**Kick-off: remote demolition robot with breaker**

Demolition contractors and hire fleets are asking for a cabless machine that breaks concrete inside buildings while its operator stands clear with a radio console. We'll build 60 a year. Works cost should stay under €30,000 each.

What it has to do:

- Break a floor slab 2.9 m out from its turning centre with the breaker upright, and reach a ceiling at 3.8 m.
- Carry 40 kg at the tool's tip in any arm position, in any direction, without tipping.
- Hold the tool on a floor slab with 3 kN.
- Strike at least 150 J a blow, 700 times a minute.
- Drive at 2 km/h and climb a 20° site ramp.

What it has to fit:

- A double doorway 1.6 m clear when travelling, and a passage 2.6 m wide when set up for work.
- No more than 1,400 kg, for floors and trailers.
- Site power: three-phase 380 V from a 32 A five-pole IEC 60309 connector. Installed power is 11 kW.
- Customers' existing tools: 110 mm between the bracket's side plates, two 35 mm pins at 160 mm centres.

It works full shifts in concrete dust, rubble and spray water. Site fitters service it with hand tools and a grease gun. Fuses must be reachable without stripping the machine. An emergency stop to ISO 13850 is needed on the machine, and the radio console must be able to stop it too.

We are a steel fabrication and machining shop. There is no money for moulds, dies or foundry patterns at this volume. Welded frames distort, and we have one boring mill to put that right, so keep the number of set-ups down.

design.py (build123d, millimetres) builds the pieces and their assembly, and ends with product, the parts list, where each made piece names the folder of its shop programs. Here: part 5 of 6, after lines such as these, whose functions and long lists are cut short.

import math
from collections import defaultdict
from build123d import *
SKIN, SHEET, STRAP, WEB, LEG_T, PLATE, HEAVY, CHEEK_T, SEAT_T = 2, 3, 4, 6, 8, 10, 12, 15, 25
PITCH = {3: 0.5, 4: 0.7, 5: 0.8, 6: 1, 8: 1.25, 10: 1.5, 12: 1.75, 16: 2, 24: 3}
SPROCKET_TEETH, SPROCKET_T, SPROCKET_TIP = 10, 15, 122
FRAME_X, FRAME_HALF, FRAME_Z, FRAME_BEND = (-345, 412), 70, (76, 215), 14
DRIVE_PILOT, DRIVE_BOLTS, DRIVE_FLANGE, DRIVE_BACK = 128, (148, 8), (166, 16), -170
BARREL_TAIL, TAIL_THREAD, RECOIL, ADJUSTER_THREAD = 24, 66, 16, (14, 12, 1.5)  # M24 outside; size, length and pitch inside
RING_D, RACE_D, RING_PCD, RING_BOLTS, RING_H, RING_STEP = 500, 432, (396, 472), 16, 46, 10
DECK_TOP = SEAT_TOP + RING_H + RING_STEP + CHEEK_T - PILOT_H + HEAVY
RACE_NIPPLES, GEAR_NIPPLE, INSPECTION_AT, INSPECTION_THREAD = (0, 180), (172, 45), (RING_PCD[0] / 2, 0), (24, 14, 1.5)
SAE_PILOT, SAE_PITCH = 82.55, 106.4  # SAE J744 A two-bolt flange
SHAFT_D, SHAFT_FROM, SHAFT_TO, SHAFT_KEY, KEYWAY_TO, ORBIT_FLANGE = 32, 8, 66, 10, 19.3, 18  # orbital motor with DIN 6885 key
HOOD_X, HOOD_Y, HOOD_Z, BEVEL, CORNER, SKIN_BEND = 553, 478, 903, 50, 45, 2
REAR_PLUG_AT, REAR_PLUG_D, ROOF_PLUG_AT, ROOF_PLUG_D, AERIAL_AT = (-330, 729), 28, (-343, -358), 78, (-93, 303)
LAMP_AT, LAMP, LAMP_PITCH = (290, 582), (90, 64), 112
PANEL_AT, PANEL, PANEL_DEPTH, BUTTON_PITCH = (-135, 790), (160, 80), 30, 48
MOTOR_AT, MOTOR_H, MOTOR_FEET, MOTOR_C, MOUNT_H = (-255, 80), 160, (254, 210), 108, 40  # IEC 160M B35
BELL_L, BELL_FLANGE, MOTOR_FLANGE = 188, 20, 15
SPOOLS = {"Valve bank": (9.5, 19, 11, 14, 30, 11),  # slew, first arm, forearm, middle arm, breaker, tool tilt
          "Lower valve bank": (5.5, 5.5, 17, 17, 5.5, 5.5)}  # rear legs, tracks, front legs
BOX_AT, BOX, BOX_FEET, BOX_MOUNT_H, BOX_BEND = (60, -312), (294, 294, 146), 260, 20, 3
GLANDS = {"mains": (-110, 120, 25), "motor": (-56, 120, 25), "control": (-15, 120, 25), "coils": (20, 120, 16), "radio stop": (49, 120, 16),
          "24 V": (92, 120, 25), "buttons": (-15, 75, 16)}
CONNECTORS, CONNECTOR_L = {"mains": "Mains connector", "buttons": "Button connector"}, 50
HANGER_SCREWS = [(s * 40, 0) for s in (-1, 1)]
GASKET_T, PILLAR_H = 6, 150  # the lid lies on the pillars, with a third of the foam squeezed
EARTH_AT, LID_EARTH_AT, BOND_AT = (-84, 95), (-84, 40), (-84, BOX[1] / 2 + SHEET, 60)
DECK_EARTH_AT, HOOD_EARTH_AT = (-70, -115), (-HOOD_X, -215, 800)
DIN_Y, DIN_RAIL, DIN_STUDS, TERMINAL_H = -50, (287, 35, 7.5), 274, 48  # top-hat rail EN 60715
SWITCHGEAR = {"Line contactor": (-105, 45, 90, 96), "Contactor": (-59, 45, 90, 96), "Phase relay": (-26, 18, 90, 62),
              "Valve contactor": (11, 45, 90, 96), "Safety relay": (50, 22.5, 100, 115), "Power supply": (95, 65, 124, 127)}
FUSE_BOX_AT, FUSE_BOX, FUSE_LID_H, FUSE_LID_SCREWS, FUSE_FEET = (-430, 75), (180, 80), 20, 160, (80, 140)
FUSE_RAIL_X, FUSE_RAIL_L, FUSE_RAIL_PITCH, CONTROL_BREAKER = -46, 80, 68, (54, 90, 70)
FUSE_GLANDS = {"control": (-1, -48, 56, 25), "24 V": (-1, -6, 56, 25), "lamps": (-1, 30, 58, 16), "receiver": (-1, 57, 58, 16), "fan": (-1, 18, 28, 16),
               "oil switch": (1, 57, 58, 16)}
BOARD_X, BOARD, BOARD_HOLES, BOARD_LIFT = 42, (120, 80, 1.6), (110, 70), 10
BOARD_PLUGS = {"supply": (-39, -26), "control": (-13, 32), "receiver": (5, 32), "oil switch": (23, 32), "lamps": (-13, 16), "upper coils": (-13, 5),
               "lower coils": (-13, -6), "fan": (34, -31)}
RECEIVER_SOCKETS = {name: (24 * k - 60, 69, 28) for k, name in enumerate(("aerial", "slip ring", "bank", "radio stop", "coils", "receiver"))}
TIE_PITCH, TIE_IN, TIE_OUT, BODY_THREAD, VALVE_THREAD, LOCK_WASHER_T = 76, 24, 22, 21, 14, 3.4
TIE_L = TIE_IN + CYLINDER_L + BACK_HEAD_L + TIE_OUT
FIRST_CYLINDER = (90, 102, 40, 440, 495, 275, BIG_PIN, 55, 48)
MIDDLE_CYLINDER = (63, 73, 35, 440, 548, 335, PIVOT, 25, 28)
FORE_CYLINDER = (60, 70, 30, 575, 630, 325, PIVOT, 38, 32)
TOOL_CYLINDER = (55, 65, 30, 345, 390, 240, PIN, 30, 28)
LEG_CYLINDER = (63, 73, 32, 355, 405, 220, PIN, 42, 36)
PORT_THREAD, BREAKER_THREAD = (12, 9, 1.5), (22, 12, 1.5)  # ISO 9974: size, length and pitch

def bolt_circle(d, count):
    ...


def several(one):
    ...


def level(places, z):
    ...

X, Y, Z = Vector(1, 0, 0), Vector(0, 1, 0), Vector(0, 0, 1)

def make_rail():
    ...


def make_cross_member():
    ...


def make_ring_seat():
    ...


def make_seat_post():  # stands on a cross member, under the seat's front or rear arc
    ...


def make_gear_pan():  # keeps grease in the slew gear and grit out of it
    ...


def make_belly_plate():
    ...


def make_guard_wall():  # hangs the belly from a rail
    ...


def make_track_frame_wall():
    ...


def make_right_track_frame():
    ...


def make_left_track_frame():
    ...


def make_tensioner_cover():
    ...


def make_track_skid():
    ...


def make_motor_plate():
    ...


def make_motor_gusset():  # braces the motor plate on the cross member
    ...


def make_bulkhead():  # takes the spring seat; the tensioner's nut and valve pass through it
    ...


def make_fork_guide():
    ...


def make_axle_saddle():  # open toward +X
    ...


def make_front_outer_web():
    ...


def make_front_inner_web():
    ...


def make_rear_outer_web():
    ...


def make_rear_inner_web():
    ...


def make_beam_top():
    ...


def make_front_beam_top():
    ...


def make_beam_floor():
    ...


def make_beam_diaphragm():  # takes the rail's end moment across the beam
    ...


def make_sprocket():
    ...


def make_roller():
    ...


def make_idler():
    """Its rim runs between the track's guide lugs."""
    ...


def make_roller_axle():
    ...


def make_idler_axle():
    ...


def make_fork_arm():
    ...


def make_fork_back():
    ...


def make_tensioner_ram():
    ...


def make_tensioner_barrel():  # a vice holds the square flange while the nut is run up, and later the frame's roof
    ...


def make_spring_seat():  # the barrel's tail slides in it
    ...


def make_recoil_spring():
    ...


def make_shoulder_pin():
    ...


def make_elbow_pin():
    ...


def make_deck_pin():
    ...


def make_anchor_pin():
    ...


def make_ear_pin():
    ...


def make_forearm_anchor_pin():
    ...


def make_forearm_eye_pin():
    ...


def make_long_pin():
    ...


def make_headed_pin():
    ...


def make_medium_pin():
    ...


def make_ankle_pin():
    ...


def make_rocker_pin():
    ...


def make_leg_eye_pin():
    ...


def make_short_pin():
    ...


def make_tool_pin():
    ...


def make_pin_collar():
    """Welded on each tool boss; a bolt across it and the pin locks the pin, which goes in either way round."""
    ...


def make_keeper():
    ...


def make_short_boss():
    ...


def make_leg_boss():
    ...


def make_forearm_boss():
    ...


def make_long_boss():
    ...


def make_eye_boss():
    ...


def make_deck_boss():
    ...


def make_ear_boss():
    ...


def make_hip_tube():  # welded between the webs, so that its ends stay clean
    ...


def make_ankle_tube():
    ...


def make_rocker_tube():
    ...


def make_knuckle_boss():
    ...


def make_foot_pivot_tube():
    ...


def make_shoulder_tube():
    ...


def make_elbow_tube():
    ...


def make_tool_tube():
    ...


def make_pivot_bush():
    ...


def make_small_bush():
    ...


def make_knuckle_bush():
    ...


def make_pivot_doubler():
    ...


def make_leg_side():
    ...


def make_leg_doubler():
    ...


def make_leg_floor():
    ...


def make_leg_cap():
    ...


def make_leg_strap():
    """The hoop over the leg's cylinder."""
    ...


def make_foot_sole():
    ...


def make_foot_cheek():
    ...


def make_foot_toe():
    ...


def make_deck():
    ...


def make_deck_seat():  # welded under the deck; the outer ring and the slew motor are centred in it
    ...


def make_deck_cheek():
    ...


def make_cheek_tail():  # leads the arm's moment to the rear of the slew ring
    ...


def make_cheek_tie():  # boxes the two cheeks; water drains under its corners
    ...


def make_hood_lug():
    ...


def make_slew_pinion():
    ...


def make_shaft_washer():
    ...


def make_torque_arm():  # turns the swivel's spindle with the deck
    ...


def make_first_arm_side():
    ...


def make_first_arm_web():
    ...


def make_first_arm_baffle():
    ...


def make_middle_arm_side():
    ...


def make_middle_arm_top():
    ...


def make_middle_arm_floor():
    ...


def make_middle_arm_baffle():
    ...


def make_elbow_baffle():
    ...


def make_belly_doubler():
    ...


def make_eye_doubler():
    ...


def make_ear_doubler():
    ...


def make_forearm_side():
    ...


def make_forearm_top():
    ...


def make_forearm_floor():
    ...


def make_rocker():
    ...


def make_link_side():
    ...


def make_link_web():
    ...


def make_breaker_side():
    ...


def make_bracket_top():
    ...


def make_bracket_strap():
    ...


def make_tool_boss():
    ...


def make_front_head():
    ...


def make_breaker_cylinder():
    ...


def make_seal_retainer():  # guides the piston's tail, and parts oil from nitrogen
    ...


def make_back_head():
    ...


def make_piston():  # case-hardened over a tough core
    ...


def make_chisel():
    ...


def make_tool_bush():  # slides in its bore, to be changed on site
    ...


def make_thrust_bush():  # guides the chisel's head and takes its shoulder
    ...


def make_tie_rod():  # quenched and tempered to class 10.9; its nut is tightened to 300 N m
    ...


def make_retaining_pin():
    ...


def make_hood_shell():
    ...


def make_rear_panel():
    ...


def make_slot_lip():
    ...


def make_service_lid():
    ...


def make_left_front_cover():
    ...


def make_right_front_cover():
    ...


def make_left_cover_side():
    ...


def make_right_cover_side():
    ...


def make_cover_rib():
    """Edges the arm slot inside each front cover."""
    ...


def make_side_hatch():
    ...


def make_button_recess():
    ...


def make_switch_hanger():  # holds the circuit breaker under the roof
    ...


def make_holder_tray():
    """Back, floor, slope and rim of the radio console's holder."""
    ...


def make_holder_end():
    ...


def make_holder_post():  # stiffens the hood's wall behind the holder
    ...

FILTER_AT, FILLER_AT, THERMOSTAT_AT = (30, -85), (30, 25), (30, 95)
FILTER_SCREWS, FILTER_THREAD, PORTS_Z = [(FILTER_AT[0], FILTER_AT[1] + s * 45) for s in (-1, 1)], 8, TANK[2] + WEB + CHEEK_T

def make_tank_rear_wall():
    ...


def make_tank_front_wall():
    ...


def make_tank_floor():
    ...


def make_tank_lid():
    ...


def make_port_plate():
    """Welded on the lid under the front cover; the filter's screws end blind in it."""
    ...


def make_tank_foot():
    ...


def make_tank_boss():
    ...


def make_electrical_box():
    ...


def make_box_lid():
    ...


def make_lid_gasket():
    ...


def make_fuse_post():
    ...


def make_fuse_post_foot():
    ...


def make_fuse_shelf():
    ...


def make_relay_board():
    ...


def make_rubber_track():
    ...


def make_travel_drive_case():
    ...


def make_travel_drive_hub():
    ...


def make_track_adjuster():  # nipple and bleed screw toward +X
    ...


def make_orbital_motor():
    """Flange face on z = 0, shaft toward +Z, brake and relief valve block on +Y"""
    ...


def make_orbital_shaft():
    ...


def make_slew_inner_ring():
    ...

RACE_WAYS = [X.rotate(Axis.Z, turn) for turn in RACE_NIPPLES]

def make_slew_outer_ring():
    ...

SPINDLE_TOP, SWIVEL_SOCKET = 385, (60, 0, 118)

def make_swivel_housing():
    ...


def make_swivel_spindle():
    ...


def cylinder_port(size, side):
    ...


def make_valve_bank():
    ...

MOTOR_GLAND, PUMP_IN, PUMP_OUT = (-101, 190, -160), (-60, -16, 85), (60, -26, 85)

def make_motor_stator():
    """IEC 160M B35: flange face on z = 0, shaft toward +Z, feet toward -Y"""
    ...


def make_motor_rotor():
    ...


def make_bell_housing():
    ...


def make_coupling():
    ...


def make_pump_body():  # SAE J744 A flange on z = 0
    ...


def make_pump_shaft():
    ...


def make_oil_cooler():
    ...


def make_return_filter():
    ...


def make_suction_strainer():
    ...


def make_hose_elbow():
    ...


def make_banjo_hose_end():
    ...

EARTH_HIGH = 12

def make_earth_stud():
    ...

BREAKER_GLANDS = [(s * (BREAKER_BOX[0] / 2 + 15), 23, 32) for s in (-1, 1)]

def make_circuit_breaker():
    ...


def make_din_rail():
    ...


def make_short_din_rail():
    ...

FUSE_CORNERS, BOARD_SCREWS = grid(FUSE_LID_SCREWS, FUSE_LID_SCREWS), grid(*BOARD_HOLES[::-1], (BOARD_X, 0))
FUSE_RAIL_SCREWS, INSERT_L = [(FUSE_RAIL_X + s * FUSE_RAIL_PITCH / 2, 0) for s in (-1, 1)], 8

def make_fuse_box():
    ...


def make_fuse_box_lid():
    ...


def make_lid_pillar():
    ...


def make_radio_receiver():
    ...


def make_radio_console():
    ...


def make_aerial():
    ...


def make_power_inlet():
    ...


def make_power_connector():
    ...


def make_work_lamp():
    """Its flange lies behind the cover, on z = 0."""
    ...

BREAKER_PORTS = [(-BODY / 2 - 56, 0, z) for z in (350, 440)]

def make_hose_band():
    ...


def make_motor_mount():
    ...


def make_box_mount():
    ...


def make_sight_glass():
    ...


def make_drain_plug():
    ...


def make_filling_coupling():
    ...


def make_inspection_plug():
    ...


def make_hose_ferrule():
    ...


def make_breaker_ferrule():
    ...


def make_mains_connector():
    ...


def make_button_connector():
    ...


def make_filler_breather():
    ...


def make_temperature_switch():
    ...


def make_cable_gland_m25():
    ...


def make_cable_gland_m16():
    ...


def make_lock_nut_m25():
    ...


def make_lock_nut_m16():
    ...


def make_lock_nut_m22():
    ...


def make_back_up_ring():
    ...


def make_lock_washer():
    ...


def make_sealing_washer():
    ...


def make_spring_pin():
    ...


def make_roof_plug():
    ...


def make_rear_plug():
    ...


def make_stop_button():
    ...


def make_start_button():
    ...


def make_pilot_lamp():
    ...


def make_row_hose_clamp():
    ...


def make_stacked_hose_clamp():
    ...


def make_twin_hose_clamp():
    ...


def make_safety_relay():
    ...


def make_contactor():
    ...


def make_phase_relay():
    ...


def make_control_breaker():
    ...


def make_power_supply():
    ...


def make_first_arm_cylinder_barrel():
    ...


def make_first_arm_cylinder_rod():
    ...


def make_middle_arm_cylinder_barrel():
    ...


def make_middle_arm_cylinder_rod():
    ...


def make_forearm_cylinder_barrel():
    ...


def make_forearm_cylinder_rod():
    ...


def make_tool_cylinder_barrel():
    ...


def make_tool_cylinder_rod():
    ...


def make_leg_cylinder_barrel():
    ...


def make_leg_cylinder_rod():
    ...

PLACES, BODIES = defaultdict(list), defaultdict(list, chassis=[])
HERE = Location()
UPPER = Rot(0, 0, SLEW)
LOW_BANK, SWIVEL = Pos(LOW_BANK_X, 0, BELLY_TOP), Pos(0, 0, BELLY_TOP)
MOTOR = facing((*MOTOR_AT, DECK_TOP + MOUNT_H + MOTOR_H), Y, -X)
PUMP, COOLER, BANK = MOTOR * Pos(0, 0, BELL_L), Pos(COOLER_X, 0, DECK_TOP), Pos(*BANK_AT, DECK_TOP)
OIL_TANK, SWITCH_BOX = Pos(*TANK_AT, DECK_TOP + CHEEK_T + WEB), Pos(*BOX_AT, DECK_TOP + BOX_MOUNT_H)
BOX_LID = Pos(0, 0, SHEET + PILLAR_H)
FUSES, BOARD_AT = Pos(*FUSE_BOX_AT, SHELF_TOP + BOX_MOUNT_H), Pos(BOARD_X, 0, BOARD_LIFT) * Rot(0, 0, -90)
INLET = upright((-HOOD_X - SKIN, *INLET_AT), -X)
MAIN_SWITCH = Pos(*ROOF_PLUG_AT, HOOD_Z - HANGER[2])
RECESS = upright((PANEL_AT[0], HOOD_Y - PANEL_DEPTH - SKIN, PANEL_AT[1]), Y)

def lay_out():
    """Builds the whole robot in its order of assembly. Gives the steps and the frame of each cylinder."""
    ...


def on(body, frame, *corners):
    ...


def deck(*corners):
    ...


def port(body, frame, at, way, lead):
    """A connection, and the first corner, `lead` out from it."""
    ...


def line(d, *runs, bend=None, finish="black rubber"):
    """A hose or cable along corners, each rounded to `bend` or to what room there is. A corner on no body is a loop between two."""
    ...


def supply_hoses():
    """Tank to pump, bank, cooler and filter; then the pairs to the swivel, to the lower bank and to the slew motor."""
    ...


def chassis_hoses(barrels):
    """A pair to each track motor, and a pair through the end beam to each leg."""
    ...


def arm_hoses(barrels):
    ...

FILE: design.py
def wires():
    box, receiver = UPPER * SWITCH_BOX, UPPER * SWITCH_BOX * BOX_LID * Pos(0, 0, SHEET)
    inside = lambda *corners: on("slew", box, *corners)
    socket = lambda name, lead: port("slew", receiver, RECEIVER_SOCKETS[name], Y, lead)
    fused = lambda *corners: on("slew", UPPER * FUSES, *corners)
    plug = lambda name, high: on("slew", UPPER * FUSES * BOARD_AT * Pos(*BOARD_PLUGS[name]), (0, 0, BOARD[2]), (0, 0, high - BOARD_LIFT))
    pole = lambda x, end: fused(*[(FUSE_RAIL_X + x, end * 35, z) for z in (BOARD_LIFT + DIN_RAIL[2] + TERMINAL_H, 88)])
    button = lambda k, y, lead: port("slew", UPPER * RECESS, (k * BUTTON_PITCH, y, SKIN - 40), -Z, lead)
    lamp = lambda side, drop: port("slew", UPPER, (HOOD_X - 18, side * (LAMP_AT[0] - 30), LAMP_AT[1] - drop), -X, 20)

    def terminal(name, end, x, high):
        along, _, length, _ = SWITCHGEAR[name]
        return inside(*[(along + x, DIN_Y + end * (length / 2 - 10), z) for z in (SHEET + DIN_RAIL[2] + TERMINAL_H, high)])

    def gland(name, lead, core=(0, 0)):
        x, z, _ = GLANDS[name]
        return inside((x + core[0], BOX[1] / 2 + lead, z + core[1]))

    def fuse_gland(name, lead, core=(0, 0)):
        side, x, z, _ = FUSE_GLANDS[name]
        return fused((x + core[0], side * (FUSE_BOX[0] / 2 + lead), z + core[1]))

    def leaving(name, lead, *corners):
        return plug(name, max(FUSE_GLANDS[name][2], 44)) + fused(*corners) + fuse_gland(name, -24) + fuse_gland(name, lead)

    def cores(entry, name, core, lead):
        """Some cores of a cable between the two boxes, from where its sheath ends."""
        return entry(name, -10, core) + entry(name, -10 - lead, core)

    earth = lambda x: on("slew", box * Pos(*EARTH_AT), (x, 0, 40), (x, 0, SHEET + EARTH_HIGH))
    inner_end = lambda name, lead: gland(name, -7) + gland(name, -7 - lead)
    outer_end = lambda name, lead: gland(name, SHEET + CONNECTOR_L + lead) + gland(name, SHEET + CONNECTOR_L)
    return [
        # 380 V
        line(14, port("slew", UPPER * INLET, (0, 0, 144), Z, 24), deck((-1090, -275, 432), (-1500, -275, 170), (-1900, -275, 7), (-2200, -275, 7)),
             bend=900),  # trailing cable 4 x 4 mm2
        line(14, port("slew", UPPER * INLET, (0, 0, -30), -Z, 32), port("slew", UPPER * MAIN_SWITCH, BREAKER_GLANDS[0], -X, 32)[::-1]),
        line(14, port("slew", UPPER * MAIN_SWITCH, BREAKER_GLANDS[1], X, 202), deck((-50, -62, 690)), outer_end("mains", 47)),
        line(12, gland("mains", -7), terminal("Line contactor", 1, -5, 120)[::-1]),
        line(9, terminal("Line contactor", -1, 0, 118), terminal("Contactor", -1, 10, 118)[::-1]),
        line(16, terminal("Contactor", 1, 3, 120), gland("motor", 85), port("slew", UPPER * MOTOR, MOTOR_GLAND, -X, 158)[::-1]),
        line(6, cores(gland, "control", (-2, 2), 60), terminal("Line contactor", 1, 14, 138)[::-1]),
        line(12, gland("control", -10), gland("control", 72), deck((45, -125, 680), (45, -212, 829)), fuse_gland("control", 197), fuse_gland("control", -10)),
        line(6, cores(fuse_gland, "control", (-2, 2), 14), fused((FUSE_RAIL_X - 8, -57, 88)), pole(-10, -1)[::-1]),
        line(5, cores(fuse_gland, "control", (2, -2), 20), fused((-15, -52, 42), (-15, 10, 42), (-15, 35, 88)), pole(0, 1)[::-1]),
        line(5, cores(gland, "control", (2, -2), 60), terminal("Phase relay", 1, -4, 118)[::-1]),
        line(4, terminal("Phase relay", 1, 4, 70), inside((-10, 14, 70), (65, 14, 70)), terminal("Power supply", 1, -20, 70)[::-1]),
        # Earth
        *[line(4, inside((GLANDS[name][0], BOX[1] / 2 - 7, 110), (GLANDS[name][0], BOX[1] / 2 - 30, 110)), earth(x), finish="green plastic")
          for name, x in (("mains", -2.5), ("motor", 2.5))],
        line(4, port("slew", box * Pos(*BOND_AT), (0, EARTH_HIGH, 0), Y, 25), port("slew", UPPER, (*DECK_EARTH_AT, DECK_TOP + EARTH_HIGH), Z, 40)[::-1],
             finish="green plastic"),
        line(4, port("slew", UPPER * Pos(*HOOD_EARTH_AT), (EARTH_HIGH, 0, 0), X, 40), port("slew", UPPER * INLET, (-18, 0, -30), -Z, 24)[::-1],
             finish="green plastic"),
        line(4, port("slew", box * BOX_LID, (*LID_EARTH_AT, -EARTH_HIGH), -Z, 30), inside((-84, 90, 100), (-84, 90, 62), (-84, 40, 55)),
             port("slew", box * Pos(*EARTH_AT), (0, -4, SHEET + 7), -Y, 51)[::-1], finish="green plastic"),
        # 24 V
        line(7, cores(gland, "24 V", (3, 0), 30), terminal("Power supply", 1, 15, 120)[::-1], finish="red plastic"),
        line(14, gland("24 V", -10), gland("24 V", 75), deck((160, -110, 680), (160, -190, 829)), fuse_gland("24 V", 175), fuse_gland("24 V", -10)),
        *[line(d, cores(fuse_gland, "24 V", core, lead), plug(name, high)[::-1], finish="red plastic") for name, d, core, lead, high in (
            ("supply", 7, (-3, 0), 70, 56), ("control", 4, (2, 4), 25, 76), ("upper coils", 4, (4, 0), 25, 50), ("lower coils", 4, (2, -4), 50, 44))],
        line(4, cores(gland, "24 V", (-2, 4), 30), inside((70, 40, 124)), terminal("Safety relay", 1, 8, 104)[::-1], finish="red plastic"),
        line(6, cores(gland, "24 V", (-3, -2), 20), inside((40, 50, 88)), terminal("Valve contactor", 1, 10, 88)[::-1], finish="red plastic"),
        # Stop circuit: coil and mirror contact of each contactor; the buttons; the radio's stop and start contacts; the valve coils' supply
        line(4, terminal("Safety relay", -1, -5, 100), inside((10, -104, 100)), terminal("Phase relay", -1, 4, 100)[::-1], finish="blue plastic"),
        line(4, terminal("Safety relay", -1, 5, 80), inside((36, -110, 80)), terminal("Valve contactor", -1, 12, 80)[::-1], finish="blue plastic"),
        line(4, terminal("Phase relay", -1, -4, 84), inside((-50, -104, 84)), terminal("Contactor", -1, -8, 84)[::-1], finish="blue plastic"),
        line(4, terminal("Contactor", -1, -14, 80), inside((-100, -104, 80)), terminal("Line contactor", -1, -14, 80)[::-1], finish="blue plastic"),
        line(6, inner_end("buttons", 50), terminal("Safety relay", 1, -8, 112)[::-1], finish="blue plastic"),
        line(8, outer_end("buttons", 55)[::-1], deck((62, 20, 497), (62, 200, 497), (62, 200, 800), (-120, 360, 810)), button(1, 4, 40)[::-1]),
        line(4, button(1, -5, 20), button(0, -5, 20)[::-1]),
        line(4, button(0, 5, 20), button(-1, 5, 20)[::-1]),
        line(7, terminal("Safety relay", 1, 0, 120), gland("radio stop", -20), gland("radio stop", 64), socket("radio stop", 142)[::-1]),
        line(8, terminal("Valve contactor", -1, 0, 124), gland("coils", -30), gland("coils", 50), socket("coils", 128)[::-1]),
        # Receiver, fan and lamps
        line(5, leaving("receiver", 155), deck((120, -170, 831)), socket("receiver", 45)[::-1]),
        line(5, leaving("oil switch", 50, (82, 5, 58), (82, 48, 58)), deck((-200, 230, 885), (90, 330, 890)),
             port("slew", UPPER * OIL_TANK, (*THERMOSTAT_AT, PORTS_Z + 40), Z, 21)[::-1]),
        line(5, leaving("fan", 45), deck((-424, -75, 720)), port("slew", UPPER * COOLER, (72, -90, 185), X, 19)[::-1]),
        line(5, leaving("lamps", 50), deck((-400, -178, 850), (200, -178, 850), (264, -175, 545), (490, -200, 560)), lamp(-1, 0)[::-1]),
        line(5, lamp(-1, 15), deck((515, -240, 420), (515, -140, 420), (20, -106, 420), (-84, -98, 443), (-84, 88, 443), (28, 88, 436), (48, 106, 436),
                                   (492, 108, 440), (503, 131, 450), (515, 160, 470)), lamp(1, 0)[::-1]),
        # Valve coils and aerial
        line(8, socket("bank", 30), deck((90, -205, 645), (222, -225, 625)), port("slew", UPPER * BANK, (-112, 84, 95), -X, 41)[::-1]),
        line(8, socket("slip ring", 170), port("slew", UPPER * SWIVEL, (0, 0, SPINDLE_TOP), Z, 104)[::-1]),
        line(8, port("chassis", SWIVEL, SWIVEL_SOCKET, X, 30), on("chassis", HERE, (150, 84, 236), (245, 84, 236)),
             port("chassis", LOW_BANK, (-112, 84, 95), -X, 25)[::-1]),
        line(3, socket("aerial", 14), deck((0, -232, 875), (-40, -150, 880), (-40, 90, 880), (0, 108, 885), (0, 112, HOOD_Z + 4),
                                           (AERIAL_AT[0], AERIAL_AT[1] - 60, HOOD_Z + 4), (AERIAL_AT[0], AERIAL_AT[1] - 28, HOOD_Z + 4)))]


def hoses_and_wires(barrels):
    return supply_hoses() + chassis_hoses(barrels) + arm_hoses(barrels) + wires()


# ---------------------------------------------------------------- Parts list
S355, S235, DC01, C45, CRMO, WEAR = "structural steel S355", "mild steel S235", "steel DC01", "steel C45", "alloy steel 42CrMo4", "wear steel 450 HB"
CASE_STEEL = "case-hardening steel 16MnCr5"
ORANGE, BLACK, CRIMSON, OILED, ZINC = "#ee4420 paint", "#141816 paint", "#b01830 paint", "blackened steel", "zinc steel"
SAME_SHAPE = {"Beam boss": "Short boss"}


def made(material, finish, *names):
    return {name: {"folder": SAME_SHAPE.get(name, name).lower().replace(" ", "_"), "material": material, "finish": finish} for name in names}


def bought(name, finish, material, grams, *threads):
    return {"bought": name, "finish": finish, "material": material, "grams": grams, "threads": [one for group in threads for one in group]}


def thread(d, points, way, length, pitch=None, male=False):
    return [{"male": male, "d": d, "pitch": pitch or PITCH[d], "from": list(p), "to": list(Vector(p) + way * length)} for p in several(points)]


def stud(d, length, pitch=None):
    return thread(d, (0, 0, 0), -Z, length, pitch, True)


def port_threads(size):
    d, reach, pitch = PORT_THREAD
    return thread(d, [cylinder_port(size, s) for s in (-1, 1)], -Y, reach + 3, pitch)


def cylinder_name(size, valve="counterbalance valves"):
    return f"double-acting hydraulic cylinder {size[0]}/{size[2]} x {size[5]}, 16 MPa, bushed eyes, with {valve}"


def bank_name(flows):
    return ("six-section proportional solenoid valve bank, 24 V 30 W coils, inlet 40 L/min, relief 16 MPa, port reliefs, carry-over, "
            f"pressure-compensated spools with stroke stops for {', '.join(map(str, flows))} L/min")


BIG_EYES, GREASED_EYES = "; eyes 50 x 70 with grease nipples", "; eyes 35 x 41 with grease nipples"
ORBITAL = "disc-valve orbital hydraulic motor 315 cm3, SAE A, shaft 32 on tapered roller bearings for 15 kN at 46 mm, with brake and relief valve"
TRAVEL_DRIVE = "hydraulic track motor 315 cm3 a turn, 16 MPa, with planetary gear, hub bearings for 25 kN, face seal, brake and counterbalance valve"
ROLLER_BEARING, IDLER_BEARING = "sealed ball bearing 6204-2RS, 20 x 47 x 14", "sealed ball bearing 6305-2RS, 25 x 62 x 17"
SLEW_RING = "sealed four-point ball slewing bearing 500 x 56, 90 inner teeth of module 4"
ROTARY_UNION = "hydraulic swivel, 2 ways G1/2, with 14-way slip ring"
PUMP_MOTOR = "induction motor IEC 160M B35, 380 V 11 kW 22 A, 1460 rpm"
GEAR_PUMP = "hydraulic gear pump 25 cm3, SAE A, 16 MPa"
PIECES = {
    **made(S355, BLACK, "Rail", "Cross member", "Ring seat", "Belly plate", "Right track frame", "Left track frame", "Track frame wall",
           "Tensioner cover", "Motor plate", "Bulkhead", "Fork guide", "Front outer web", "Front inner web", "Rear outer web", "Rear inner web",
           "Beam top", "Front beam top", "Beam floor", "Beam diaphragm", "Hip tube", "Ankle tube", "Fork arm", "Fork back", "Axle saddle", "Track skid",
           "Leg side", "Leg doubler", "Leg floor", "Foot sole", "Foot cheek", "Foot toe", "Deck", "Deck cheek", "Cheek tail", "Deck boss", "Hood lug",
           "Torque arm", "Beam boss", "Leg boss", "Motor gusset", "Seat post", "Deck seat", "Cheek tie", "Guard wall"),
    **made(S235, BLACK, "Leg cap", "Leg strap", "Tank rear wall", "Tank front wall", "Tank floor", "Tank lid", "Port plate", "Tank foot",
           "Tank boss", "Gear pan", "Fuse post", "Fuse post foot", "Fuse shelf"),
    **made(C45, BLACK, "Roller", "Idler"),
    **made(WEAR, BLACK, "Sprocket"),
    **made(C45, OILED, "Roller axle", "Idler axle", "Tensioner barrel", "Spring seat"),
    **made(S355, "steel", "Tensioner ram", "Pin collar"),
    **made(CASE_STEEL, "steel", "Piston"),
    **made(CRMO, "steel", "Tool bush", "Thrust bush", "Seal retainer"),
    **made("spring steel", OILED, "Recoil spring"),
    **made(CRMO, OILED, "Shoulder pin", "Elbow pin", "Deck pin", "Long pin", "Medium pin", "Rocker pin", "Leg eye pin", "Short pin", "Tool pin",
           "Anchor pin", "Ear pin", "Forearm anchor pin", "Forearm eye pin", "Ankle pin", "Slew pinion", "Chisel", "Tie rod", "Retaining pin"),
    **made(CRMO, ZINC, "Headed pin"),
    **made(S355, ZINC, "Keeper", "Shaft washer"),
    **made("phosphor bronze", "bronze", "Pivot bush", "Small bush", "Knuckle bush"),
    **made(S355, ORANGE, "First arm side", "First arm web", "First arm baffle", "Middle arm side", "Middle arm top", "Middle arm floor",
           "Middle arm baffle", "Elbow baffle", "Belly doubler", "Eye doubler", "Pivot doubler", "Forearm side", "Forearm top", "Forearm floor",
           "Rocker", "Link side", "Link web", "Short boss", "Forearm boss", "Long boss", "Eye boss", "Rocker tube", "Foot pivot tube", "Shoulder tube",
           "Elbow tube", "Tool tube", "Breaker side", "Tool boss", "Holder post", "Knuckle boss", "Bracket top", "Bracket strap", "Ear boss", "Ear doubler"),
    **made(CRMO, ORANGE, "Front head", "Breaker cylinder", "Back head"),
    **made(DC01, ORANGE, "Hood shell", "Rear panel", "Slot lip", "Service lid", "Left front cover", "Right front cover", "Left cover side",
           "Right cover side", "Cover rib", "Side hatch", "Button recess", "Switch hanger"),
    **made(S355, CRIMSON, "Holder tray", "Holder end"),
    **made(DC01, "light grey paint", "Electrical box", "Box lid"),
    **made("foam", "black rubber", "Lid gasket"),
    **made("FR4", "green plastic", "Relay board"),
    "Rubber track": bought("rubber track 180 x 72 x 37 with steel cords and cores", "black rubber", "rubber NR", 32000),
    "Travel drive case": bought(TRAVEL_DRIVE, BLACK, "ductile iron", 11500, thread(10, level(bolt_circle(*DRIVE_BOLTS), -FRAME_HALF), Z, DRIVE_FLANGE[1])),
    "Travel drive hub": bought(TRAVEL_DRIVE, BLACK, "ductile iron", 8500, thread(10, level(bolt_circle(*DRIVE_BOLTS), -SPROCKET_T / 2), -Z, DRIVE_FLANGE[1])),
    "Track adjuster": bought("track adjuster valve M14x1.5, 60 MPa, with seal, check valve, side nipple and captive bleed screw", ZINC, C45, 160,
                             stud(*ADJUSTER_THREAD)),
    "Back-up ring": {**bought("split back-up ring 20.2 x 25 x 1.4", "white plastic", "PTFE", 0.5), "flexible": True},
    "Orbital motor": bought(ORBITAL, BLACK, "cast iron", 11000),
    "Orbital shaft": bought(ORBITAL, "steel", CRMO, 1300, thread(8, (0, 0, SHAFT_TO), -Z, 24)),
    "Slew inner ring": bought(SLEW_RING, OILED, CRMO, 15000),
    "Slew outer ring": bought(SLEW_RING, OILED, CRMO, 16000, thread(12, level(bolt_circle(RING_PCD[1], RING_BOLTS), RING_H + RING_STEP), -Z, 24),
                              *[thread(8, tuple(way * RING_D / 2 + Z * (RING_H + RING_STEP) / 2), -way, 8, 1) for way in RACE_WAYS]),
    "Inspection plug": bought("screw plug DIN 910 M24x1.5 with seal", ZINC, S235, 100, stud(*INSPECTION_THREAD)),
    "Swivel housing": bought(ROTARY_UNION, BLACK, "cast iron", 9500),
    "Swivel spindle": bought(ROTARY_UNION, "steel", C45, 6000),
    "First arm cylinder barrel": bought(cylinder_name(FIRST_CYLINDER) + BIG_EYES, BLACK, S355, 10500, port_threads(FIRST_CYLINDER)),
    "First arm cylinder rod": bought(cylinder_name(FIRST_CYLINDER) + BIG_EYES, "chrome", C45, 6700),
    "Middle arm cylinder barrel": bought(cylinder_name(MIDDLE_CYLINDER), BLACK, S355, 5600, port_threads(MIDDLE_CYLINDER)),
    "Middle arm cylinder rod": bought(cylinder_name(MIDDLE_CYLINDER), "chrome", C45, 4700),
    "Forearm cylinder barrel": bought(cylinder_name(FORE_CYLINDER) + GREASED_EYES, BLACK, S355, 7400, port_threads(FORE_CYLINDER)),
    "Forearm cylinder rod": bought(cylinder_name(FORE_CYLINDER) + GREASED_EYES, "chrome", C45, 3500),
    "Tool cylinder barrel": bought(cylinder_name(TOOL_CYLINDER), BLACK, S355, 4000, port_threads(TOOL_CYLINDER)),
    "Tool cylinder rod": bought(cylinder_name(TOOL_CYLINDER), "chrome", C45, 2700),
    "Leg cylinder barrel": bought(cylinder_name(LEG_CYLINDER, "pilot-operated check valves"), BLACK, S355, 5150, port_threads(LEG_CYLINDER)),
    "Leg cylinder rod": bought(cylinder_name(LEG_CYLINDER, "pilot-operated check valves"), "chrome", C45, 3300),
    **{name: bought(bank_name(flows), "dark grey paint", "cast iron", 19000) for name, flows in SPOOLS.items()},
    "Motor stator": bought(PUMP_MOTOR, "#3a5f8a paint", "cast iron", 84000),
    "Motor rotor": bought(PUMP_MOTOR, "steel", C45, 32000),
    "Bell housing": bought("bell housing 350 x 188 for SAE A pumps", "aluminium", "aluminium A356", 5500,
                           thread(16, level(bolt_circle(300, 4), 0), Z, BELL_FLANGE),
                           thread(10, [(s * SAE_PITCH / 2, 0, BELL_L) for s in (-1, 1)], -Z, 20)),
    "Coupling": bought("jaw coupling size 42, keyed bores 42 and 19.05", "steel", "cast iron", 3200),
    "Pump body": bought(GEAR_PUMP, "aluminium", "aluminium 6061-T6", 3800),
    "Pump shaft": bought(GEAR_PUMP, "steel", CRMO, 700),
    "Motor mount": bought("rubber-metal mount 60 x 40, M12 stud and M12 nut", "black rubber", S235, 260, stud(12, HEAVY), thread(12, (0, 0, MOUNT_H), -Z, 17)),
    "Box mount": bought("rubber-metal mount 25 x 20, M6 stud and M6 nut", "black rubber", S235, 28, stud(6, HEAVY), thread(6, (0, 0, BOX_MOUNT_H), -Z, 11)),
    "Oil cooler": bought("air-blast oil cooler 60 L/min with fan 24 V 80 W", "dark grey paint", "aluminium 3003-H14", 11000),
    "Return filter": bought("tank-top return filter 60 L/min, 20 micron, with flange seal and clogging indicator", "aluminium", "aluminium A380", 1100),
    "Suction strainer": bought("screw-in suction strainer M33x2 with seal and hose tail", ZINC, S235, 330, stud(33, 18, 2)),
    "Sight glass": bought("oil sight glass M33x2 with seal", "brass", "brass C360", 110, stud(33, 16, 2)),
    "Drain plug": bought("magnetic drain plug DIN 910 M33x2 with seal", ZINC, S235, 190, stud(33, 16, 2)),
    "Filling coupling": bought("self-sealing filling coupling ISO 16028, M33x2 with seal and dust cap", ZINC, S235, 280, stud(33, 16, 2)),
    "Filler breather": bought("filler breather cap M24x1.5 with seal", "chrome", S235, 150, stud(24, 14, 1.5)),
    "Temperature switch": bought("oil temperature switch M16x1.5 with seal, probe 10 x 150, closes at 50 C, 24 V 1 A", "brass", "brass C360", 130,
                                 stud(16, 14, 1.5)),
    "Circuit breaker": bought("enclosed motor-protective circuit breaker and isolator IP55, 400 V, set to 22 A, with lockable rotary handle",
                              "light grey plastic", "PA6-GF30 V0", 900, thread(5, level(HANGER_SCREWS, 0), Z, 12)),
    "Control breaker": bought("three-pole circuit breaker C4, 400 V 4 A, with rail clip", "light grey plastic", "PA6-GF30 V0", 360),
    "DIN rail": bought("top-hat rail EN 60715, 35 x 7.5", ZINC, DC01, 95),
    "Short DIN rail": bought("top-hat rail EN 60715, 35 x 7.5, 80 long", ZINC, DC01, 27),
    "Fuse box": bought("enclosure IP66 180 x 180 x 100, its base, with brass inserts, drilled to order", "light grey plastic", "PC", 390,
                       thread(5, level(FUSE_CORNERS, FUSE_BOX[1]) + level(FUSE_RAIL_SCREWS, BOARD_LIFT), -Z, INSERT_L),
                       thread(3, level(BOARD_SCREWS, BOARD_LIFT), -Z, INSERT_L)),
    "Fuse box lid": bought("enclosure IP66 180 x 180 x 100, its clear lid, with gasket", "clear", "PC", 160),
    "Lid pillar": bought("hexagon spacer M6 x 150, male and female", ZINC, S235, 170, stud(6, 10), thread(6, (0, 0, PILLAR_H), -Z, 12)),
    "Sealing washer": bought("bonded sealing washer M6", ZINC, S235, 0.5),
    "Lock washer": bought("wedge-lock washer pair DIN 25201 M16", ZINC, C45, 7),
    "Spring pin": bought("spring pin ISO 8752 10 x 100", OILED, "spring steel", 38),
    **dict.fromkeys(("Contactor", "Line contactor", "Valve contactor"),
                    bought("contactor 400 V 32 A, and 32 A direct current at 24 V, coil 24 V 6 W, with mirror contact and rail clip", "dark grey plastic", "PA6-GF30 V0", 540)),
    "Safety relay": bought("two-channel safety relay ISO 13849 PL e, 24 V 3 W, monitored start, three force-guided 6 A paths, with rail clip",
                           "yellow plastic", "PA6-GF30 V0", 190),
    "Phase relay": bought("phase-sequence relay 380 V 2 W, with rail clip", "light grey plastic", "PA6-GF30 V0", 130),
    "Power supply": bought("power supply 380 V to 24 V 20 A, 30 A for 4 s, with rail clip", "aluminium", "aluminium 5052-H32", 1000),
    "Earth stud": bought("weld-on earth stud M5 with toothed lock washer, nuts and ring lugs", "copper", S235, 5),
    "Radio receiver": bought("radio receiver 433 MHz, 24 V 5 W, 24 proportional valve outputs in two groups of 10 A, two stop contacts and a start contact",
                             "yellow plastic", "PC", 900),
    "Radio console": bought("radio console 433 MHz with two joysticks, start and stop buttons and battery", "black plastic", "PC-ABS", 2200),
    "Aerial": bought("433 MHz aerial with magnet base", "dark grey plastic", "ABS", 120),
    "Power inlet": bought("panel inlet IEC 60309, 3P+N+E, 400 V 32 A", "#c01838 plastic", "PA6", 220),
    "Power connector": bought("cable connector IEC 60309, 3P+N+E, 400 V 32 A", "white plastic", "PA6", 300),
    "Stop button": bought("emergency stop mushroom button 22 mm, two break contacts, 24 V 3 A", "red plastic", "PA6", 70, stud(22, 14, 1.5)),
    "Start button": bought("push button 22 mm, 24 V 3 A", "green plastic", "PA6", 45, stud(22, 14, 1.5)),
    "Pilot lamp": bought("LED pilot lamp 22 mm, 24 V 0.5 W", "yellow plastic", "PA6", 25, stud(22, 14, 1.5)),
    "Work lamp": bought("flush LED work lamp 24 V 9 W", "white plastic", "aluminium A380", 260,
                        thread(5, [(s * LAMP_PITCH / 2, 0, 0) for s in (-1, 1)], -Z, 12)),
    "Roof plug": bought("rubber blanking plug for a 78 hole", "black rubber", "rubber EPDM", 35),
    "Rear plug": bought("rubber blanking plug for a 28 hole", "black rubber", "rubber EPDM", 7),
    "Cable gland M25": bought("cable gland M25x1.5", "black plastic", "PA6", 22, stud(25, 10, 1.5)),
    "Cable gland M16": bought("cable gland M16x1.5", "black plastic", "PA6", 8, stud(16, 10, 1.5)),
    "Mains connector": bought("keyed panel connector M25x1.5, 3P+E, 400 V 32 A, with its cable socket", "black plastic", "PA6", 70, stud(25, 10, 1.5)),
    "Button connector": bought("keyed panel connector M16x1.5, 8 poles, 24 V 5 A, with its cable plug", "black plastic", "PA6", 25, stud(16, 10, 1.5)),
    "Lock nut M25": bought("gland lock nut M25x1.5", "black plastic", "PA6", 3, thread(25, (0, 0, 0), Z, 5, 1.5)),
    "Lock nut M16": bought("gland lock nut M16x1.5", "black plastic", "PA6", 1, thread(16, (0, 0, 0), Z, 5, 1.5)),
    "Lock nut M22": bought("panel lock nut M22x1.5", "black plastic", "PA6", 2, thread(22, (0, 0, 0), Z, 6, 1.5)),
    "Row hose clamp": bought("hose clamp DIN 3015, four ways in a row", "black plastic", "PP", 140),
    "Stacked hose clamp": bought("twin hose clamp DIN 3015, two high", "black plastic", "PP", 90),
    "Twin hose clamp": bought("twin hose clamp DIN 3015", "black plastic", "PP", 90),
    "Hose ferrule": bought("swaged hose end M12x1.5 with swivel nut", ZINC, S235, 45, stud(*PORT_THREAD)),
    "Hose elbow": bought("swaged 60 degree hose end M12x1.5 with swivel nut", ZINC, S235, 90, stud(*PORT_THREAD)),
    "Banjo hose end": bought("swaged banjo hose end with hollow bolt M12x1.5 and sealing rings", ZINC, S235, 85, stud(*PORT_THREAD)),
    "Hose band": bought("stainless strap for two hoses of 20", "steel", "stainless steel 304", 12),
    "Breaker ferrule": bought("swaged hose end M22x1.5 with swivel nut", ZINC, S235, 170, stud(*BREAKER_THREAD)),
    "Breaker valve": bought("breaker control valve for 30 L/min supply, with 20 mm transfer ways, starting feed and face seals", ORANGE, C45, 3900,
                            thread(BREAKER_THREAD[0], BREAKER_PORTS, X, BREAKER_THREAD[1] + 3, BREAKER_THREAD[2])),
    "Nitrogen valve": bought("nitrogen charging valve M10", "brass", "brass C360", 25, stud(10, 10)),
    "Piston wiper": bought("wiper 42 x 50 x 5 for breakers, polyurethane", "blue plastic", "TPU", 4),
    "Piston rod seal": bought("piston rod seal 42 x 50 x 5 for breakers, polyurethane with PTFE face, 15 m/s", "blue plastic", "TPU", 4),
    "Piston seal": bought("piston seal 40 x 48 x 5 for breakers, polyurethane with PTFE face, 15 m/s", "blue plastic", "TPU", 4),
    "Gas seal": bought("gas seal 40 x 48 x 5 for breakers, polyurethane with PTFE face, 15 m/s", "blue plastic", "TPU", 4),
    "Dust seal": bought("pin dust seal 35 x 42 x 4", "black rubber", "rubber NBR", 3),
    "Small dust seal": bought("pin dust seal 25 x 32 x 4", "black rubber", "rubber NBR", 2),
    "Grease nipple": bought("grease nipple DIN 71412 A M8x1", ZINC, S235, 5, stud(8, 5.5, 1)),
    "Bearing 6204 inner ring": bought(ROLLER_BEARING, "steel", "bearing steel 100Cr6", 40),
    "Bearing 6204 outer ring": bought(ROLLER_BEARING, "steel", "bearing steel 100Cr6", 70),
    "Bearing 6305 inner ring": bought(IDLER_BEARING, "steel", "bearing steel 100Cr6", 65),
    "Bearing 6305 outer ring": bought(IDLER_BEARING, "steel", "bearing steel 100Cr6", 170),
    "Roller circlip": {**bought("circlip DIN 471 20 x 1.2", OILED, "spring steel", 1.3), "flexible": True},
    "Idler circlip": {**bought("circlip DIN 471 25 x 1.2", OILED, "spring steel", 1.9), "flexible": True},
    "Roller seal": bought("cassette shaft seal 20 x 52 x 10 for mud and grit, with its own running sleeve", "black rubber", "rubber NBR", 35),
    "Idler seal": bought("cassette shaft seal 25 x 68 x 10 for mud and grit, with its own running sleeve", "black rubber", "rubber NBR", 60),
    "Thrust washer": bought("bronze thrust washer 35 x 60, from a set 1 to 3 thick", "bronze", "phosphor bronze", 32),
    "Small thrust washer": bought("bronze thrust washer 25 x 44, from a set 1 to 3 thick", "bronze", "phosphor bronze", 18),
    "Ram O-ring": {"bought": "ORING 20x3"},
    "Retainer O-ring": {"bought": "ORING 59x3"},
    "Head O-ring": {"bought": "ORING 69x3"},
    "Clinch stud": {"bought": "STUD M5x15"},
    "Lock nut M5": {"bought": "ISO7040 M5", "finish": ZINC},
    "Lock nut M10": {"bought": "ISO7040 M10", "finish": OILED},
    "Lock nut M24": {"bought": "ISO7040 M24", "finish": ZINC},
    "Clinch nut": {"bought": "CLINCH M5"},
    "Nut M16": {"bought": "ISO4032 M16", "finish": ORANGE},
    "Washer M10": {"bought": "ISO7089 M10", "finish": OILED},
    "Button screw M5x8": {"bought": "ISO7380 M5x8", "finish": ZINC},
    "Button screw M5x12": {"bought": "ISO7380 M5x12", "finish": ZINC},
    "Button screw M6x6": {"bought": "ISO7380 M6x6", "finish": ZINC},
    "Button screw M6x10": {"bought": "ISO7380 M6x10", "finish": OILED},
    "Button screw M6x12": {"bought": "ISO7380 M6x12", "finish": OILED},
    "Button screw M10x16": {"bought": "ISO7380 M10x16", "finish": OILED},
    "Cap screw M3x6": {"bought": "ISO4762 M3x6", "finish": ZINC},
    "Cap screw M6x12": {"bought": "ISO4762 M6x12", "finish": OILED},
    "Cap screw M8x20": {"bought": "ISO4762 M8x20", "finish": OILED},
    "Cap screw M8x45": {"bought": "ISO4762 M8x45", "finish": OILED},
    "Cap screw M8x50": {"bought": "ISO4762 M8x50", "finish": OILED},
    "Cap screw M8x60": {"bought": "ISO4762 M8x60", "finish": OILED},
    "Cap screw M10x30": {"bought": "ISO4762 M10x30", "finish": OILED},
    "Cap screw M12x30": {"bought": "ISO4762 M12x30", "finish": OILED},
    "Cap screw M12x45": {"bought": "ISO4762 M12x45", "finish": OILED},
    "Cap screw M12x50": {"bought": "ISO4762 M12x50", "finish": OILED},
    "Hex bolt M10x25": {"bought": "ISO4017 M10x25", "finish": ZINC},
    "Hex bolt M10x35": {"bought": "ISO4017 M10x35", "finish": OILED},
    "Hex bolt M10x80": {"bought": "ISO4017 M10x80", "finish": OILED},
    "Hex bolt M12x30": {"bought": "ISO4017 M12x30", "finish": OILED},
    "Hex bolt M16x30": {"bought": "ISO4017 M16x30", "finish": OILED},
    "Hex bolt M16x35": {"bought": "ISO4017 M16x35", "finish": OILED},
}
PIECES["Tie rod"]["threads"] = thread(16, (0, 0, 0), Z, TIE_IN + 4, male=True) + thread(16, (0, 0, TIE_L), -Z, TIE_IN + 4, male=True)


def copies(piece, places):
    return [place * piece for place in places]


if __name__ == "__main__":
    order, barrels = lay_out()
    assembly = Compound(children=[
        *copies(make_rail(), PLACES["Rail"]),  # Rail
        *copies(make_cross_member(), PLACES["Cross member"]),  # Cross member
        *copies(make_ring_seat(), PLACES["Ring seat"]),  # Ring seat
        *copies(make_belly_plate(), PLACES["Belly plate"]),  # Belly plate
        *copies(make_guard_wall(), PLACES["Guard wall"]),  # Guard wall
        *copies(make_right_track_frame(), PLACES["Right track frame"]),  # Right track frame
        *copies(make_left_track_frame(), PLACES["Left track frame"]),  # Left track frame
        *copies(make_track_frame_wall(), PLACES["Track frame wall"]),  # Track frame wall
        *copies(make_tensioner_cover(), PLACES["Tensioner cover"]),  # Tensioner cover
        *copies(make_motor_plate(), PLACES["Motor plate"]),  # Motor plate
        *copies(make_bulkhead(), PLACES["Bulkhead"]),  # Bulkhead
        *copies(make_fork_guide(), PLACES["Fork guide"]),  # Fork guide
        *copies(make_front_outer_web(), PLACES["Front outer web"]),  # Front outer web
        *copies(make_front_inner_web(), PLACES["Front inner web"]),  # Front inner web
        *copies(make_rear_outer_web(), PLACES["Rear outer web"]),  # Rear outer web
        *copies(make_rear_inner_web(), PLACES["Rear inner web"]),  # Rear inner web
        *copies(make_beam_top(), PLACES["Beam top"]),  # Beam top
        *copies(make_front_beam_top(), PLACES["Front beam top"]),  # Front beam top
        *copies(make_beam_floor(), PLACES["Beam floor"]),  # Beam floor
        *copies(make_beam_diaphragm(), PLACES["Beam diaphragm"]),  # Beam diaphragm
        *copies(make_hip_tube(), PLACES["Hip tube"]),  # Hip tube
        *copies(make_ankle_tube(), PLACES["Ankle tube"]),  # Ankle tube
        *copies(make_fork_arm(), PLACES["Fork arm"]),  # Fork arm
        *copies(make_fork_back(), PLACES["Fork back"]),  # Fork back
        *copies(make_axle_saddle(), PLACES["Axle saddle"]),  # Axle saddle
        *copies(make_track_skid(), PLACES["Track skid"]),  # Track skid
        *copies(make_leg_side(), PLACES["Leg side"]),  # Leg side
        *copies(make_leg_doubler(), PLACES["Leg doubler"]),  # Leg doubler
        *copies(make_leg_floor(), PLACES["Leg floor"]),  # Leg floor
        *copies(make_foot_sole(), PLACES["Foot sole"]),  # Foot sole
        *copies(make_foot_cheek(), PLACES["Foot cheek"]),  # Foot cheek
        *copies(make_foot_toe(), PLACES["Foot toe"]),  # Foot toe
        *copies(make_deck(), PLACES["Deck"]),  # Deck
        *copies(make_deck_cheek(), PLACES["Deck cheek"]),  # Deck cheek
        *copies(make_cheek_tail(), PLACES["Cheek tail"]),  # Cheek tail
        *copies(make_deck_boss(), PLACES["Deck boss"]),  # Deck boss
        *copies(make_ear_boss(), PLACES["Ear boss"]),  # Ear boss
        *copies(make_hood_lug(), PLACES["Hood lug"]),  # Hood lug
        *copies(make_torque_arm(), PLACES["Torque arm"]),  # Torque arm
        *copies(make_short_boss(), PLACES["Beam boss"]),  # Beam boss
        *copies(make_leg_boss(), PLACES["Leg boss"]),  # Leg boss
        *copies(make_motor_gusset(), PLACES["Motor gusset"]),  # Motor gusset
        *copies(make_seat_post(), PLACES["Seat post"]),  # Seat post
        *copies(make_deck_seat(), PLACES["Deck seat"]),  # Deck seat
        *copies(make_cheek_tie(), PLACES["Cheek tie"]),  # Cheek tie
        *copies(make_leg_cap(), PLACES["Leg cap"]),  # Leg cap
        *copies(make_leg_strap(), PLACES["Leg strap"]),  # Leg strap
        *copies(make_tank_rear_wall(), PLACES["Tank rear wall"]),  # Tank rear wall
        *copies(make_tank_front_wall(), PLACES["Tank front wall"]),  # Tank front wall
        *copies(make_tank_floor(), PLACES["Tank floor"]),  # Tank floor
        *copies(make_tank_lid(), PLACES["Tank lid"]),  # Tank lid
        *copies(make_port_plate(), PLACES["Port plate"]),  # Port plate
        *copies(make_tank_foot(), PLACES["Tank foot"]),  # Tank foot
        *copies(make_tank_boss(), PLACES["Tank boss"]),  # Tank boss
        *copies(make_gear_pan(), PLACES["Gear pan"]),  # Gear pan
        *copies(make_roller(), PLACES["Roller"]),  # Roller
        *copies(make_idler(), PLACES["Idler"]),  # Idler
        *copies(make_sprocket(), PLACES["Sprocket"]),  # Sprocket
        *copies(make_roller_axle(), PLACES["Roller axle"]),  # Roller axle
        *copies(make_idler_axle(), PLACES["Idler axle"]),  # Idler axle
        *copies(make_tensioner_barrel(), PLACES["Tensioner barrel"]),  # Tensioner barrel
        *copies(make_spring_seat(), PLACES["Spring seat"]),  # Spring seat
        *copies(make_tensioner_ram(), PLACES["Tensioner ram"]),  # Tensioner ram
        *copies(make_pin_collar(), PLACES["Pin collar"]),  # Pin collar
        *copies(make_piston(), PLACES["Piston"]),  # Piston
        *copies(make_tool_bush(), PLACES["Tool bush"]),  # Tool bush
        *copies(make_thrust_bush(), PLACES["Thrust bush"]),  # Thrust bush
        *copies(make_seal_retainer(), PLACES["Seal retainer"]),  # Seal retainer
        *copies(make_recoil_spring(), PLACES["Recoil spring"]),  # Recoil spring
        *copies(make_shoulder_pin(), PLACES["Shoulder pin"]),  # Shoulder pin
        *copies(make_elbow_pin(), PLACES["Elbow pin"]),  # Elbow pin
        *copies(make_deck_pin(), PLACES["Deck pin"]),  # Deck pin
        *copies(make_anchor_pin(), PLACES["Anchor pin"]),  # Anchor pin
        *copies(make_ear_pin(), PLACES["Ear pin"]),  # Ear pin
        *copies(make_forearm_anchor_pin(), PLACES["Forearm anchor pin"]),  # Forearm anchor pin
        *copies(make_forearm_eye_pin(), PLACES["Forearm eye pin"]),  # Forearm eye pin
        *copies(make_long_pin(), PLACES["Long pin"]),  # Long pin
        *copies(make_medium_pin(), PLACES["Medium pin"]),  # Medium pin
        *copies(make_ankle_pin(), PLACES["Ankle pin"]),  # Ankle pin

        *copies(make_rocker_pin(), PLACES["Rocker pin"]),  # Rocker pin
        *copies(make_leg_eye_pin(), PLACES["Leg eye pin"]),  # Leg eye pin
        *copies(make_short_pin(), PLACES["Short pin"]),  # Short pin
        *copies(make_tool_pin(), PLACES["Tool pin"]),  # Tool pin
        *copies(make_slew_pinion(), PLACES["Slew pinion"]),  # Slew pinion
        *copies(make_chisel(), PLACES["Chisel"]),  # Chisel
        *copies(make_tie_rod(), PLACES["Tie rod"]),  # Tie rod
        *copies(make_retaining_pin(), PLACES["Retaining pin"]),  # Retaining pin
        *copies(make_headed_pin(), PLACES["Headed pin"]),  # Headed pin
        *copies(make_keeper(), PLACES["Keeper"]),  # Keeper
        *copies(make_shaft_washer(), PLACES["Shaft washer"]),  # Shaft washer
        *copies(make_pivot_bush(), PLACES["Pivot bush"]),  # Pivot bush
        *copies(make_small_bush(), PLACES["Small bush"]),  # Small bush
        *copies(make_knuckle_bush(), PLACES["Knuckle bush"]),  # Knuckle bush
        *copies(make_first_arm_side(), PLACES["First arm side"]),  # First arm side
        *copies(make_first_arm_web(), PLACES["First arm web"]),  # First arm web
        *copies(make_first_arm_baffle(), PLACES["First arm baffle"]),  # First arm baffle
        *copies(make_middle_arm_side(), PLACES["Middle arm side"]),  # Middle arm side
        *copies(make_middle_arm_top(), PLACES["Middle arm top"]),  # Middle arm top
        *copies(make_middle_arm_floor(), PLACES["Middle arm floor"]),  # Middle arm floor
        *copies(make_middle_arm_baffle(), PLACES["Middle arm baffle"]),  # Middle arm baffle
        *copies(make_elbow_baffle(), PLACES["Elbow baffle"]),  # Elbow baffle
        *copies(make_belly_doubler(), PLACES["Belly doubler"]),  # Belly doubler
        *copies(make_eye_doubler(), PLACES["Eye doubler"]),  # Eye doubler
        *copies(make_ear_doubler(), PLACES["Ear doubler"]),  # Ear doubler
        *copies(make_pivot_doubler(), PLACES["Pivot doubler"]),  # Pivot doubler
        *copies(make_forearm_side(), PLACES["Forearm side"]),  # Forearm side
        *copies(make_forearm_top(), PLACES["Forearm top"]),  # Forearm top
        *copies(make_forearm_floor(), PLACES["Forearm floor"]),  # Forearm floor
        *copies(make_rocker(), PLACES["Rocker"]),  # Rocker
        *copies(make_link_side(), PLACES["Link side"]),  # Link side
        *copies(make_link_web(), PLACES["Link web"]),  # Link web
        *copies(make_short_boss(), PLACES["Short boss"]),  # Short boss
        *copies(make_forearm_boss(), PLACES["Forearm boss"]),  # Forearm boss
        *copies(make_long_boss(), PLACES["Long boss"]),  # Long boss
        *copies(make_eye_boss(), PLACES["Eye boss"]),  # Eye boss
        *copies(make_rocker_tube(), PLACES["Rocker tube"]),  # Rocker tube
        *copies(make_foot_pivot_tube(), PLACES["Foot pivot tube"]),  # Foot pivot tube
        *copies(make_shoulder_tube(), PLACES["Shoulder tube"]),  # Shoulder tube
        *copies(make_elbow_tube(), PLACES["Elbow tube"]),  # Elbow tube
        *copies(make_tool_tube(), PLACES["Tool tube"]),  # Tool tube
        *copies(make_breaker_side(), PLACES["Breaker side"]),  # Breaker side
        *copies(make_tool_boss(), PLACES["Tool boss"]),  # Tool boss
        *copies(make_holder_post(), PLACES["Holder post"]),  # Holder post
        *copies(make_knuckle_boss(), PLACES["Knuckle boss"]),  # Knuckle boss
        *copies(make_bracket_top(), PLACES["Bracket top"]),  # Bracket top
        *copies(make_bracket_strap(), PLACES["Bracket strap"]),  # Bracket strap
        *copies(make_front_head(), PLACES["Front head"]),  # Front head
        *copies(make_breaker_cylinder(), PLACES["Breaker cylinder"]),  # Breaker cylinder
        *copies(make_back_head(), PLACES["Back head"]),  # Back head
        *copies(make_hood_shell(), PLACES["Hood shell"]),  # Hood shell
        *copies(make_rear_panel(), PLACES["Rear panel"]),  # Rear panel
        *copies(make_slot_lip(), PLACES["Slot lip"]),  # Slot lip
        *copies(make_service_lid(), PLACES["Service lid"]),  # Service lid
        *copies(make_left_front_cover(), PLACES["Left front cover"]),  # Left front cover
        *copies(make_right_front_cover(), PLACES["Right front cover"]),  # Right front cover
        *copies(make_left_cover_side(), PLACES["Left cover side"]),  # Left cover side
        *copies(make_right_cover_side(), PLACES["Right cover side"]),  # Right cover side
        *copies(make_cover_rib(), PLACES["Cover rib"]),  # Cover rib
        *copies(make_side_hatch(), PLACES["Side hatch"]),  # Side hatch
        *copies(make_button_recess(), PLACES["Button recess"]),  # Button recess
        *copies(make_switch_hanger(), PLACES["Switch hanger"]),  # Switch hanger
        *copies(make_holder_tray(), PLACES["Holder tray"]),  # Holder tray
        *copies(make_holder_end(), PLACES["Holder end"]),  # Holder end
        *copies(make_electrical_box(), PLACES["Electrical box"]),  # Electrical box
        *copies(make_box_lid(), PLACES["Box lid"]),  # Box lid
        *copies(make_lid_gasket(), PLACES["Lid gasket"]),  # Lid gasket
        *copies(make_fuse_post(), PLACES["Fuse post"]),  # Fuse post
        *copies(make_fuse_post_foot(), PLACES["Fuse post foot"]),  # Fuse post foot
        *copies(make_fuse_shelf(), PLACES["Fuse shelf"]),  # Fuse shelf
        *copies(make_relay_board(), PLACES["Relay board"]),  # Relay board
        *copies(make_rubber_track(), PLACES["Rubber track"]),  # Rubber track
        *copies(make_travel_drive_case(), PLACES["Travel drive case"]),  # Travel drive case
        *copies(make_travel_drive_hub(), PLACES["Travel drive hub"]),  # Travel drive hub
        *copies(make_track_adjuster(), PLACES["Track adjuster"]),  # Track adjuster
        *copies(make_back_up_ring(), PLACES["Back-up ring"]),  # Back-up ring
        *copies(make_orbital_motor(), PLACES["Orbital motor"]),  # Orbital motor
        *copies(make_orbital_shaft(), PLACES["Orbital shaft"]),  # Orbital shaft
        *copies(make_slew_inner_ring(), PLACES["Slew inner ring"]),  # Slew inner ring
        *copies(make_slew_outer_ring(), PLACES["Slew outer ring"]),  # Slew outer ring
        *copies(make_inspection_plug(), PLACES["Inspection plug"]),  # Inspection plug
        *copies(make_swivel_housing(), PLACES["Swivel housing"]),  # Swivel housing
        *copies(make_swivel_spindle(), PLACES["Swivel spindle"]),  # Swivel spindle
        *copies(make_first_arm_cylinder_barrel(), PLACES["First arm cylinder barrel"]),  # First arm cylinder barrel
        *copies(make_first_arm_cylinder_rod(), PLACES["First arm cylinder rod"]),  # First arm cylinder rod
        *copies(make_middle_arm_cylinder_barrel(), PLACES["Middle arm cylinder barrel"]),  # Middle arm cylinder barrel
        *copies(make_middle_arm_cylinder_rod(), PLACES["Middle arm cylinder rod"]),  # Middle arm cylinder rod
        *copies(make_forearm_cylinder_barrel(), PLACES["Forearm cylinder barrel"]),  # Forearm cylinder barrel
        *copies(make_forearm_cylinder_rod(), PLACES["Forearm cylinder rod"]),  # Forearm cylinder rod
        *copies(make_tool_cylinder_barrel(), PLACES["Tool cylinder barrel"]),  # Tool cylinder barrel
        *copies(make_tool_cylinder_rod(), PLACES["Tool cylinder rod"]),  # Tool cylinder rod
        *copies(make_leg_cylinder_barrel(), PLACES["Leg cylinder barrel"]),  # Leg cylinder barrel
        *copies(make_leg_cylinder_rod(), PLACES["Leg cylinder rod"]),  # Leg cylinder rod
        *copies(make_valve_bank(), PLACES["Valve bank"]),  # Valve bank
        *copies(make_valve_bank(), PLACES["Lower valve bank"]),  # Lower valve bank
        *copies(make_motor_stator(), PLACES["Motor stator"]),  # Motor stator
        *copies(make_motor_rotor(), PLACES["Motor rotor"]),  # Motor rotor
        *copies(make_bell_housing(), PLACES["Bell housing"]),  # Bell housing
        *copies(make_coupling(), PLACES["Coupling"]),  # Coupling
        *copies(make_pump_body(), PLACES["Pump body"]),  # Pump body
        *copies(make_pump_shaft(), PLACES["Pump shaft"]),  # Pump shaft
        *copies(make_motor_mount(), PLACES["Motor mount"]),  # Motor mount
        *copies(make_box_mount(), PLACES["Box mount"]),  # Box mount
        *copies(make_oil_cooler(), PLACES["Oil cooler"]),  # Oil cooler
        *copies(make_return_filter(), PLACES["Return filter"]),  # Return filter
        *copies(make_suction_strainer(), PLACES["Suction strainer"]),  # Suction strainer
        *copies(make_sight_glass(), PLACES["Sight glass"]),  # Sight glass
        *copies(make_drain_plug(), PLACES["Drain plug"]),  # Drain plug
        *copies(make_filling_coupling(), PLACES["Filling coupling"]),  # Filling coupling
        *copies(make_filler_breather(), PLACES["Filler breather"]),  # Filler breather
        *copies(make_temperature_switch(), PLACES["Temperature switch"]),  # Temperature switch
        *copies(make_circuit_breaker(), PLACES["Circuit breaker"]),  # Circuit breaker
        *copies(make_control_breaker(), PLACES["Control breaker"]),  # Control breaker
        *copies(make_din_rail(), PLACES["DIN rail"]),  # DIN rail
        *copies(make_short_din_rail(), PLACES["Short DIN rail"]),  # Short DIN rail
        *copies(make_fuse_box(), PLACES["Fuse box"]),  # Fuse box
        *copies(make_fuse_box_lid(), PLACES["Fuse box lid"]),  # Fuse box lid
        *copies(make_lid_pillar(), PLACES["Lid pillar"]),  # Lid pillar
        *copies(make_sealing_washer(), PLACES["Sealing washer"]),  # Sealing washer
        *copies(make_lock_washer(), PLACES["Lock washer"]),  # Lock washer
        *copies(make_spring_pin(), PLACES["Spring pin"]),  # Spring pin
        *copies(make_contactor(), PLACES["Contactor"]),  # Contactor
        *copies(make_contactor(), PLACES["Line contactor"]),  # Line contactor
        *copies(make_contactor(), PLACES["Valve contactor"]),  # Valve contactor
        *copies(make_safety_relay(), PLACES["Safety relay"]),  # Safety relay
        *copies(make_phase_relay(), PLACES["Phase relay"]),  # Phase relay
        *copies(make_power_supply(), PLACES["Power supply"]),  # Power supply
        *copies(make_earth_stud(), PLACES["Earth stud"]),  # Earth stud
        *copies(make_radio_receiver(), PLACES["Radio receiver"]),  # Radio receiver
        *copies(make_radio_console(), PLACES["Radio console"]),  # Radio console
        *copies(make_aerial(), PLACES["Aerial"]),  # Aerial
        *copies(make_power_inlet(), PLACES["Power inlet"]),  # Power inlet
        *copies(make_power_connector(), PLACES["Power connector"]),  # Power connector
        *copies(make_stop_button(), PLACES["Stop button"]),  # Stop button
        *copies(make_start_button(), PLACES["Start button"]),  # Start button
        *copies(make_pilot_lamp(), PLACES["Pilot lamp"]),  # Pilot lamp
        *copies(make_work_lamp(), PLACES["Work lamp"]),  # Work lamp
        *copies(make_roof_plug(), PLACES["Roof plug"]),  # Roof plug
        *copies(make_rear_plug(), PLACES["Rear plug"]),  # Rear plug
        *copies(make_cable_gland_m25(), PLACES["Cable gland M25"]),  # Cable gland M25
        *copies(make_cable_gland_m16(), PLACES["Cable gland M16"]),  # Cable gland M16
        *copies(make_mains_connector(), PLACES["Mains connector"]),  # Mains connector
        *copies(make_button_connector(), PLACES["Button connector"]),  # Button connector
        *copies(make_lock_nut_m25(), PLACES["Lock nut M25"]),  # Lock nut M25
        *copies(make_lock_nut_m16(), PLACES["Lock nut M16"]),  # Lock nut M16
        *copies(make_lock_nut_m22(), PLACES["Lock nut M22"]),  # Lock nut M22
        *copies(make_row_hose_clamp(), PLACES["Row hose clamp"]),  # Row hose clamp
        *copies(make_stacked_hose_clamp(), PLACES["Stacked hose clamp"]),  # Stacked hose clamp
        *copies(make_twin_hose_clamp(), PLACES["Twin hose clamp"]),  # Twin hose clamp
        *copies(make_hose_band(), PLACES["Hose band"]),  # Hose band
        *copies(make_hose_ferrule(), PLACES["Hose ferrule"]),  # Hose ferrule
        *copies(make_hose_elbow(), PLACES["Hose elbow"]),  # Hose elbow
        *copies(make_banjo_hose_end(), PLACES["Banjo hose end"]),  # Banjo hose end
        *copies(make_breaker_ferrule(), PLACES["Breaker ferrule"]),  # Breaker ferrule
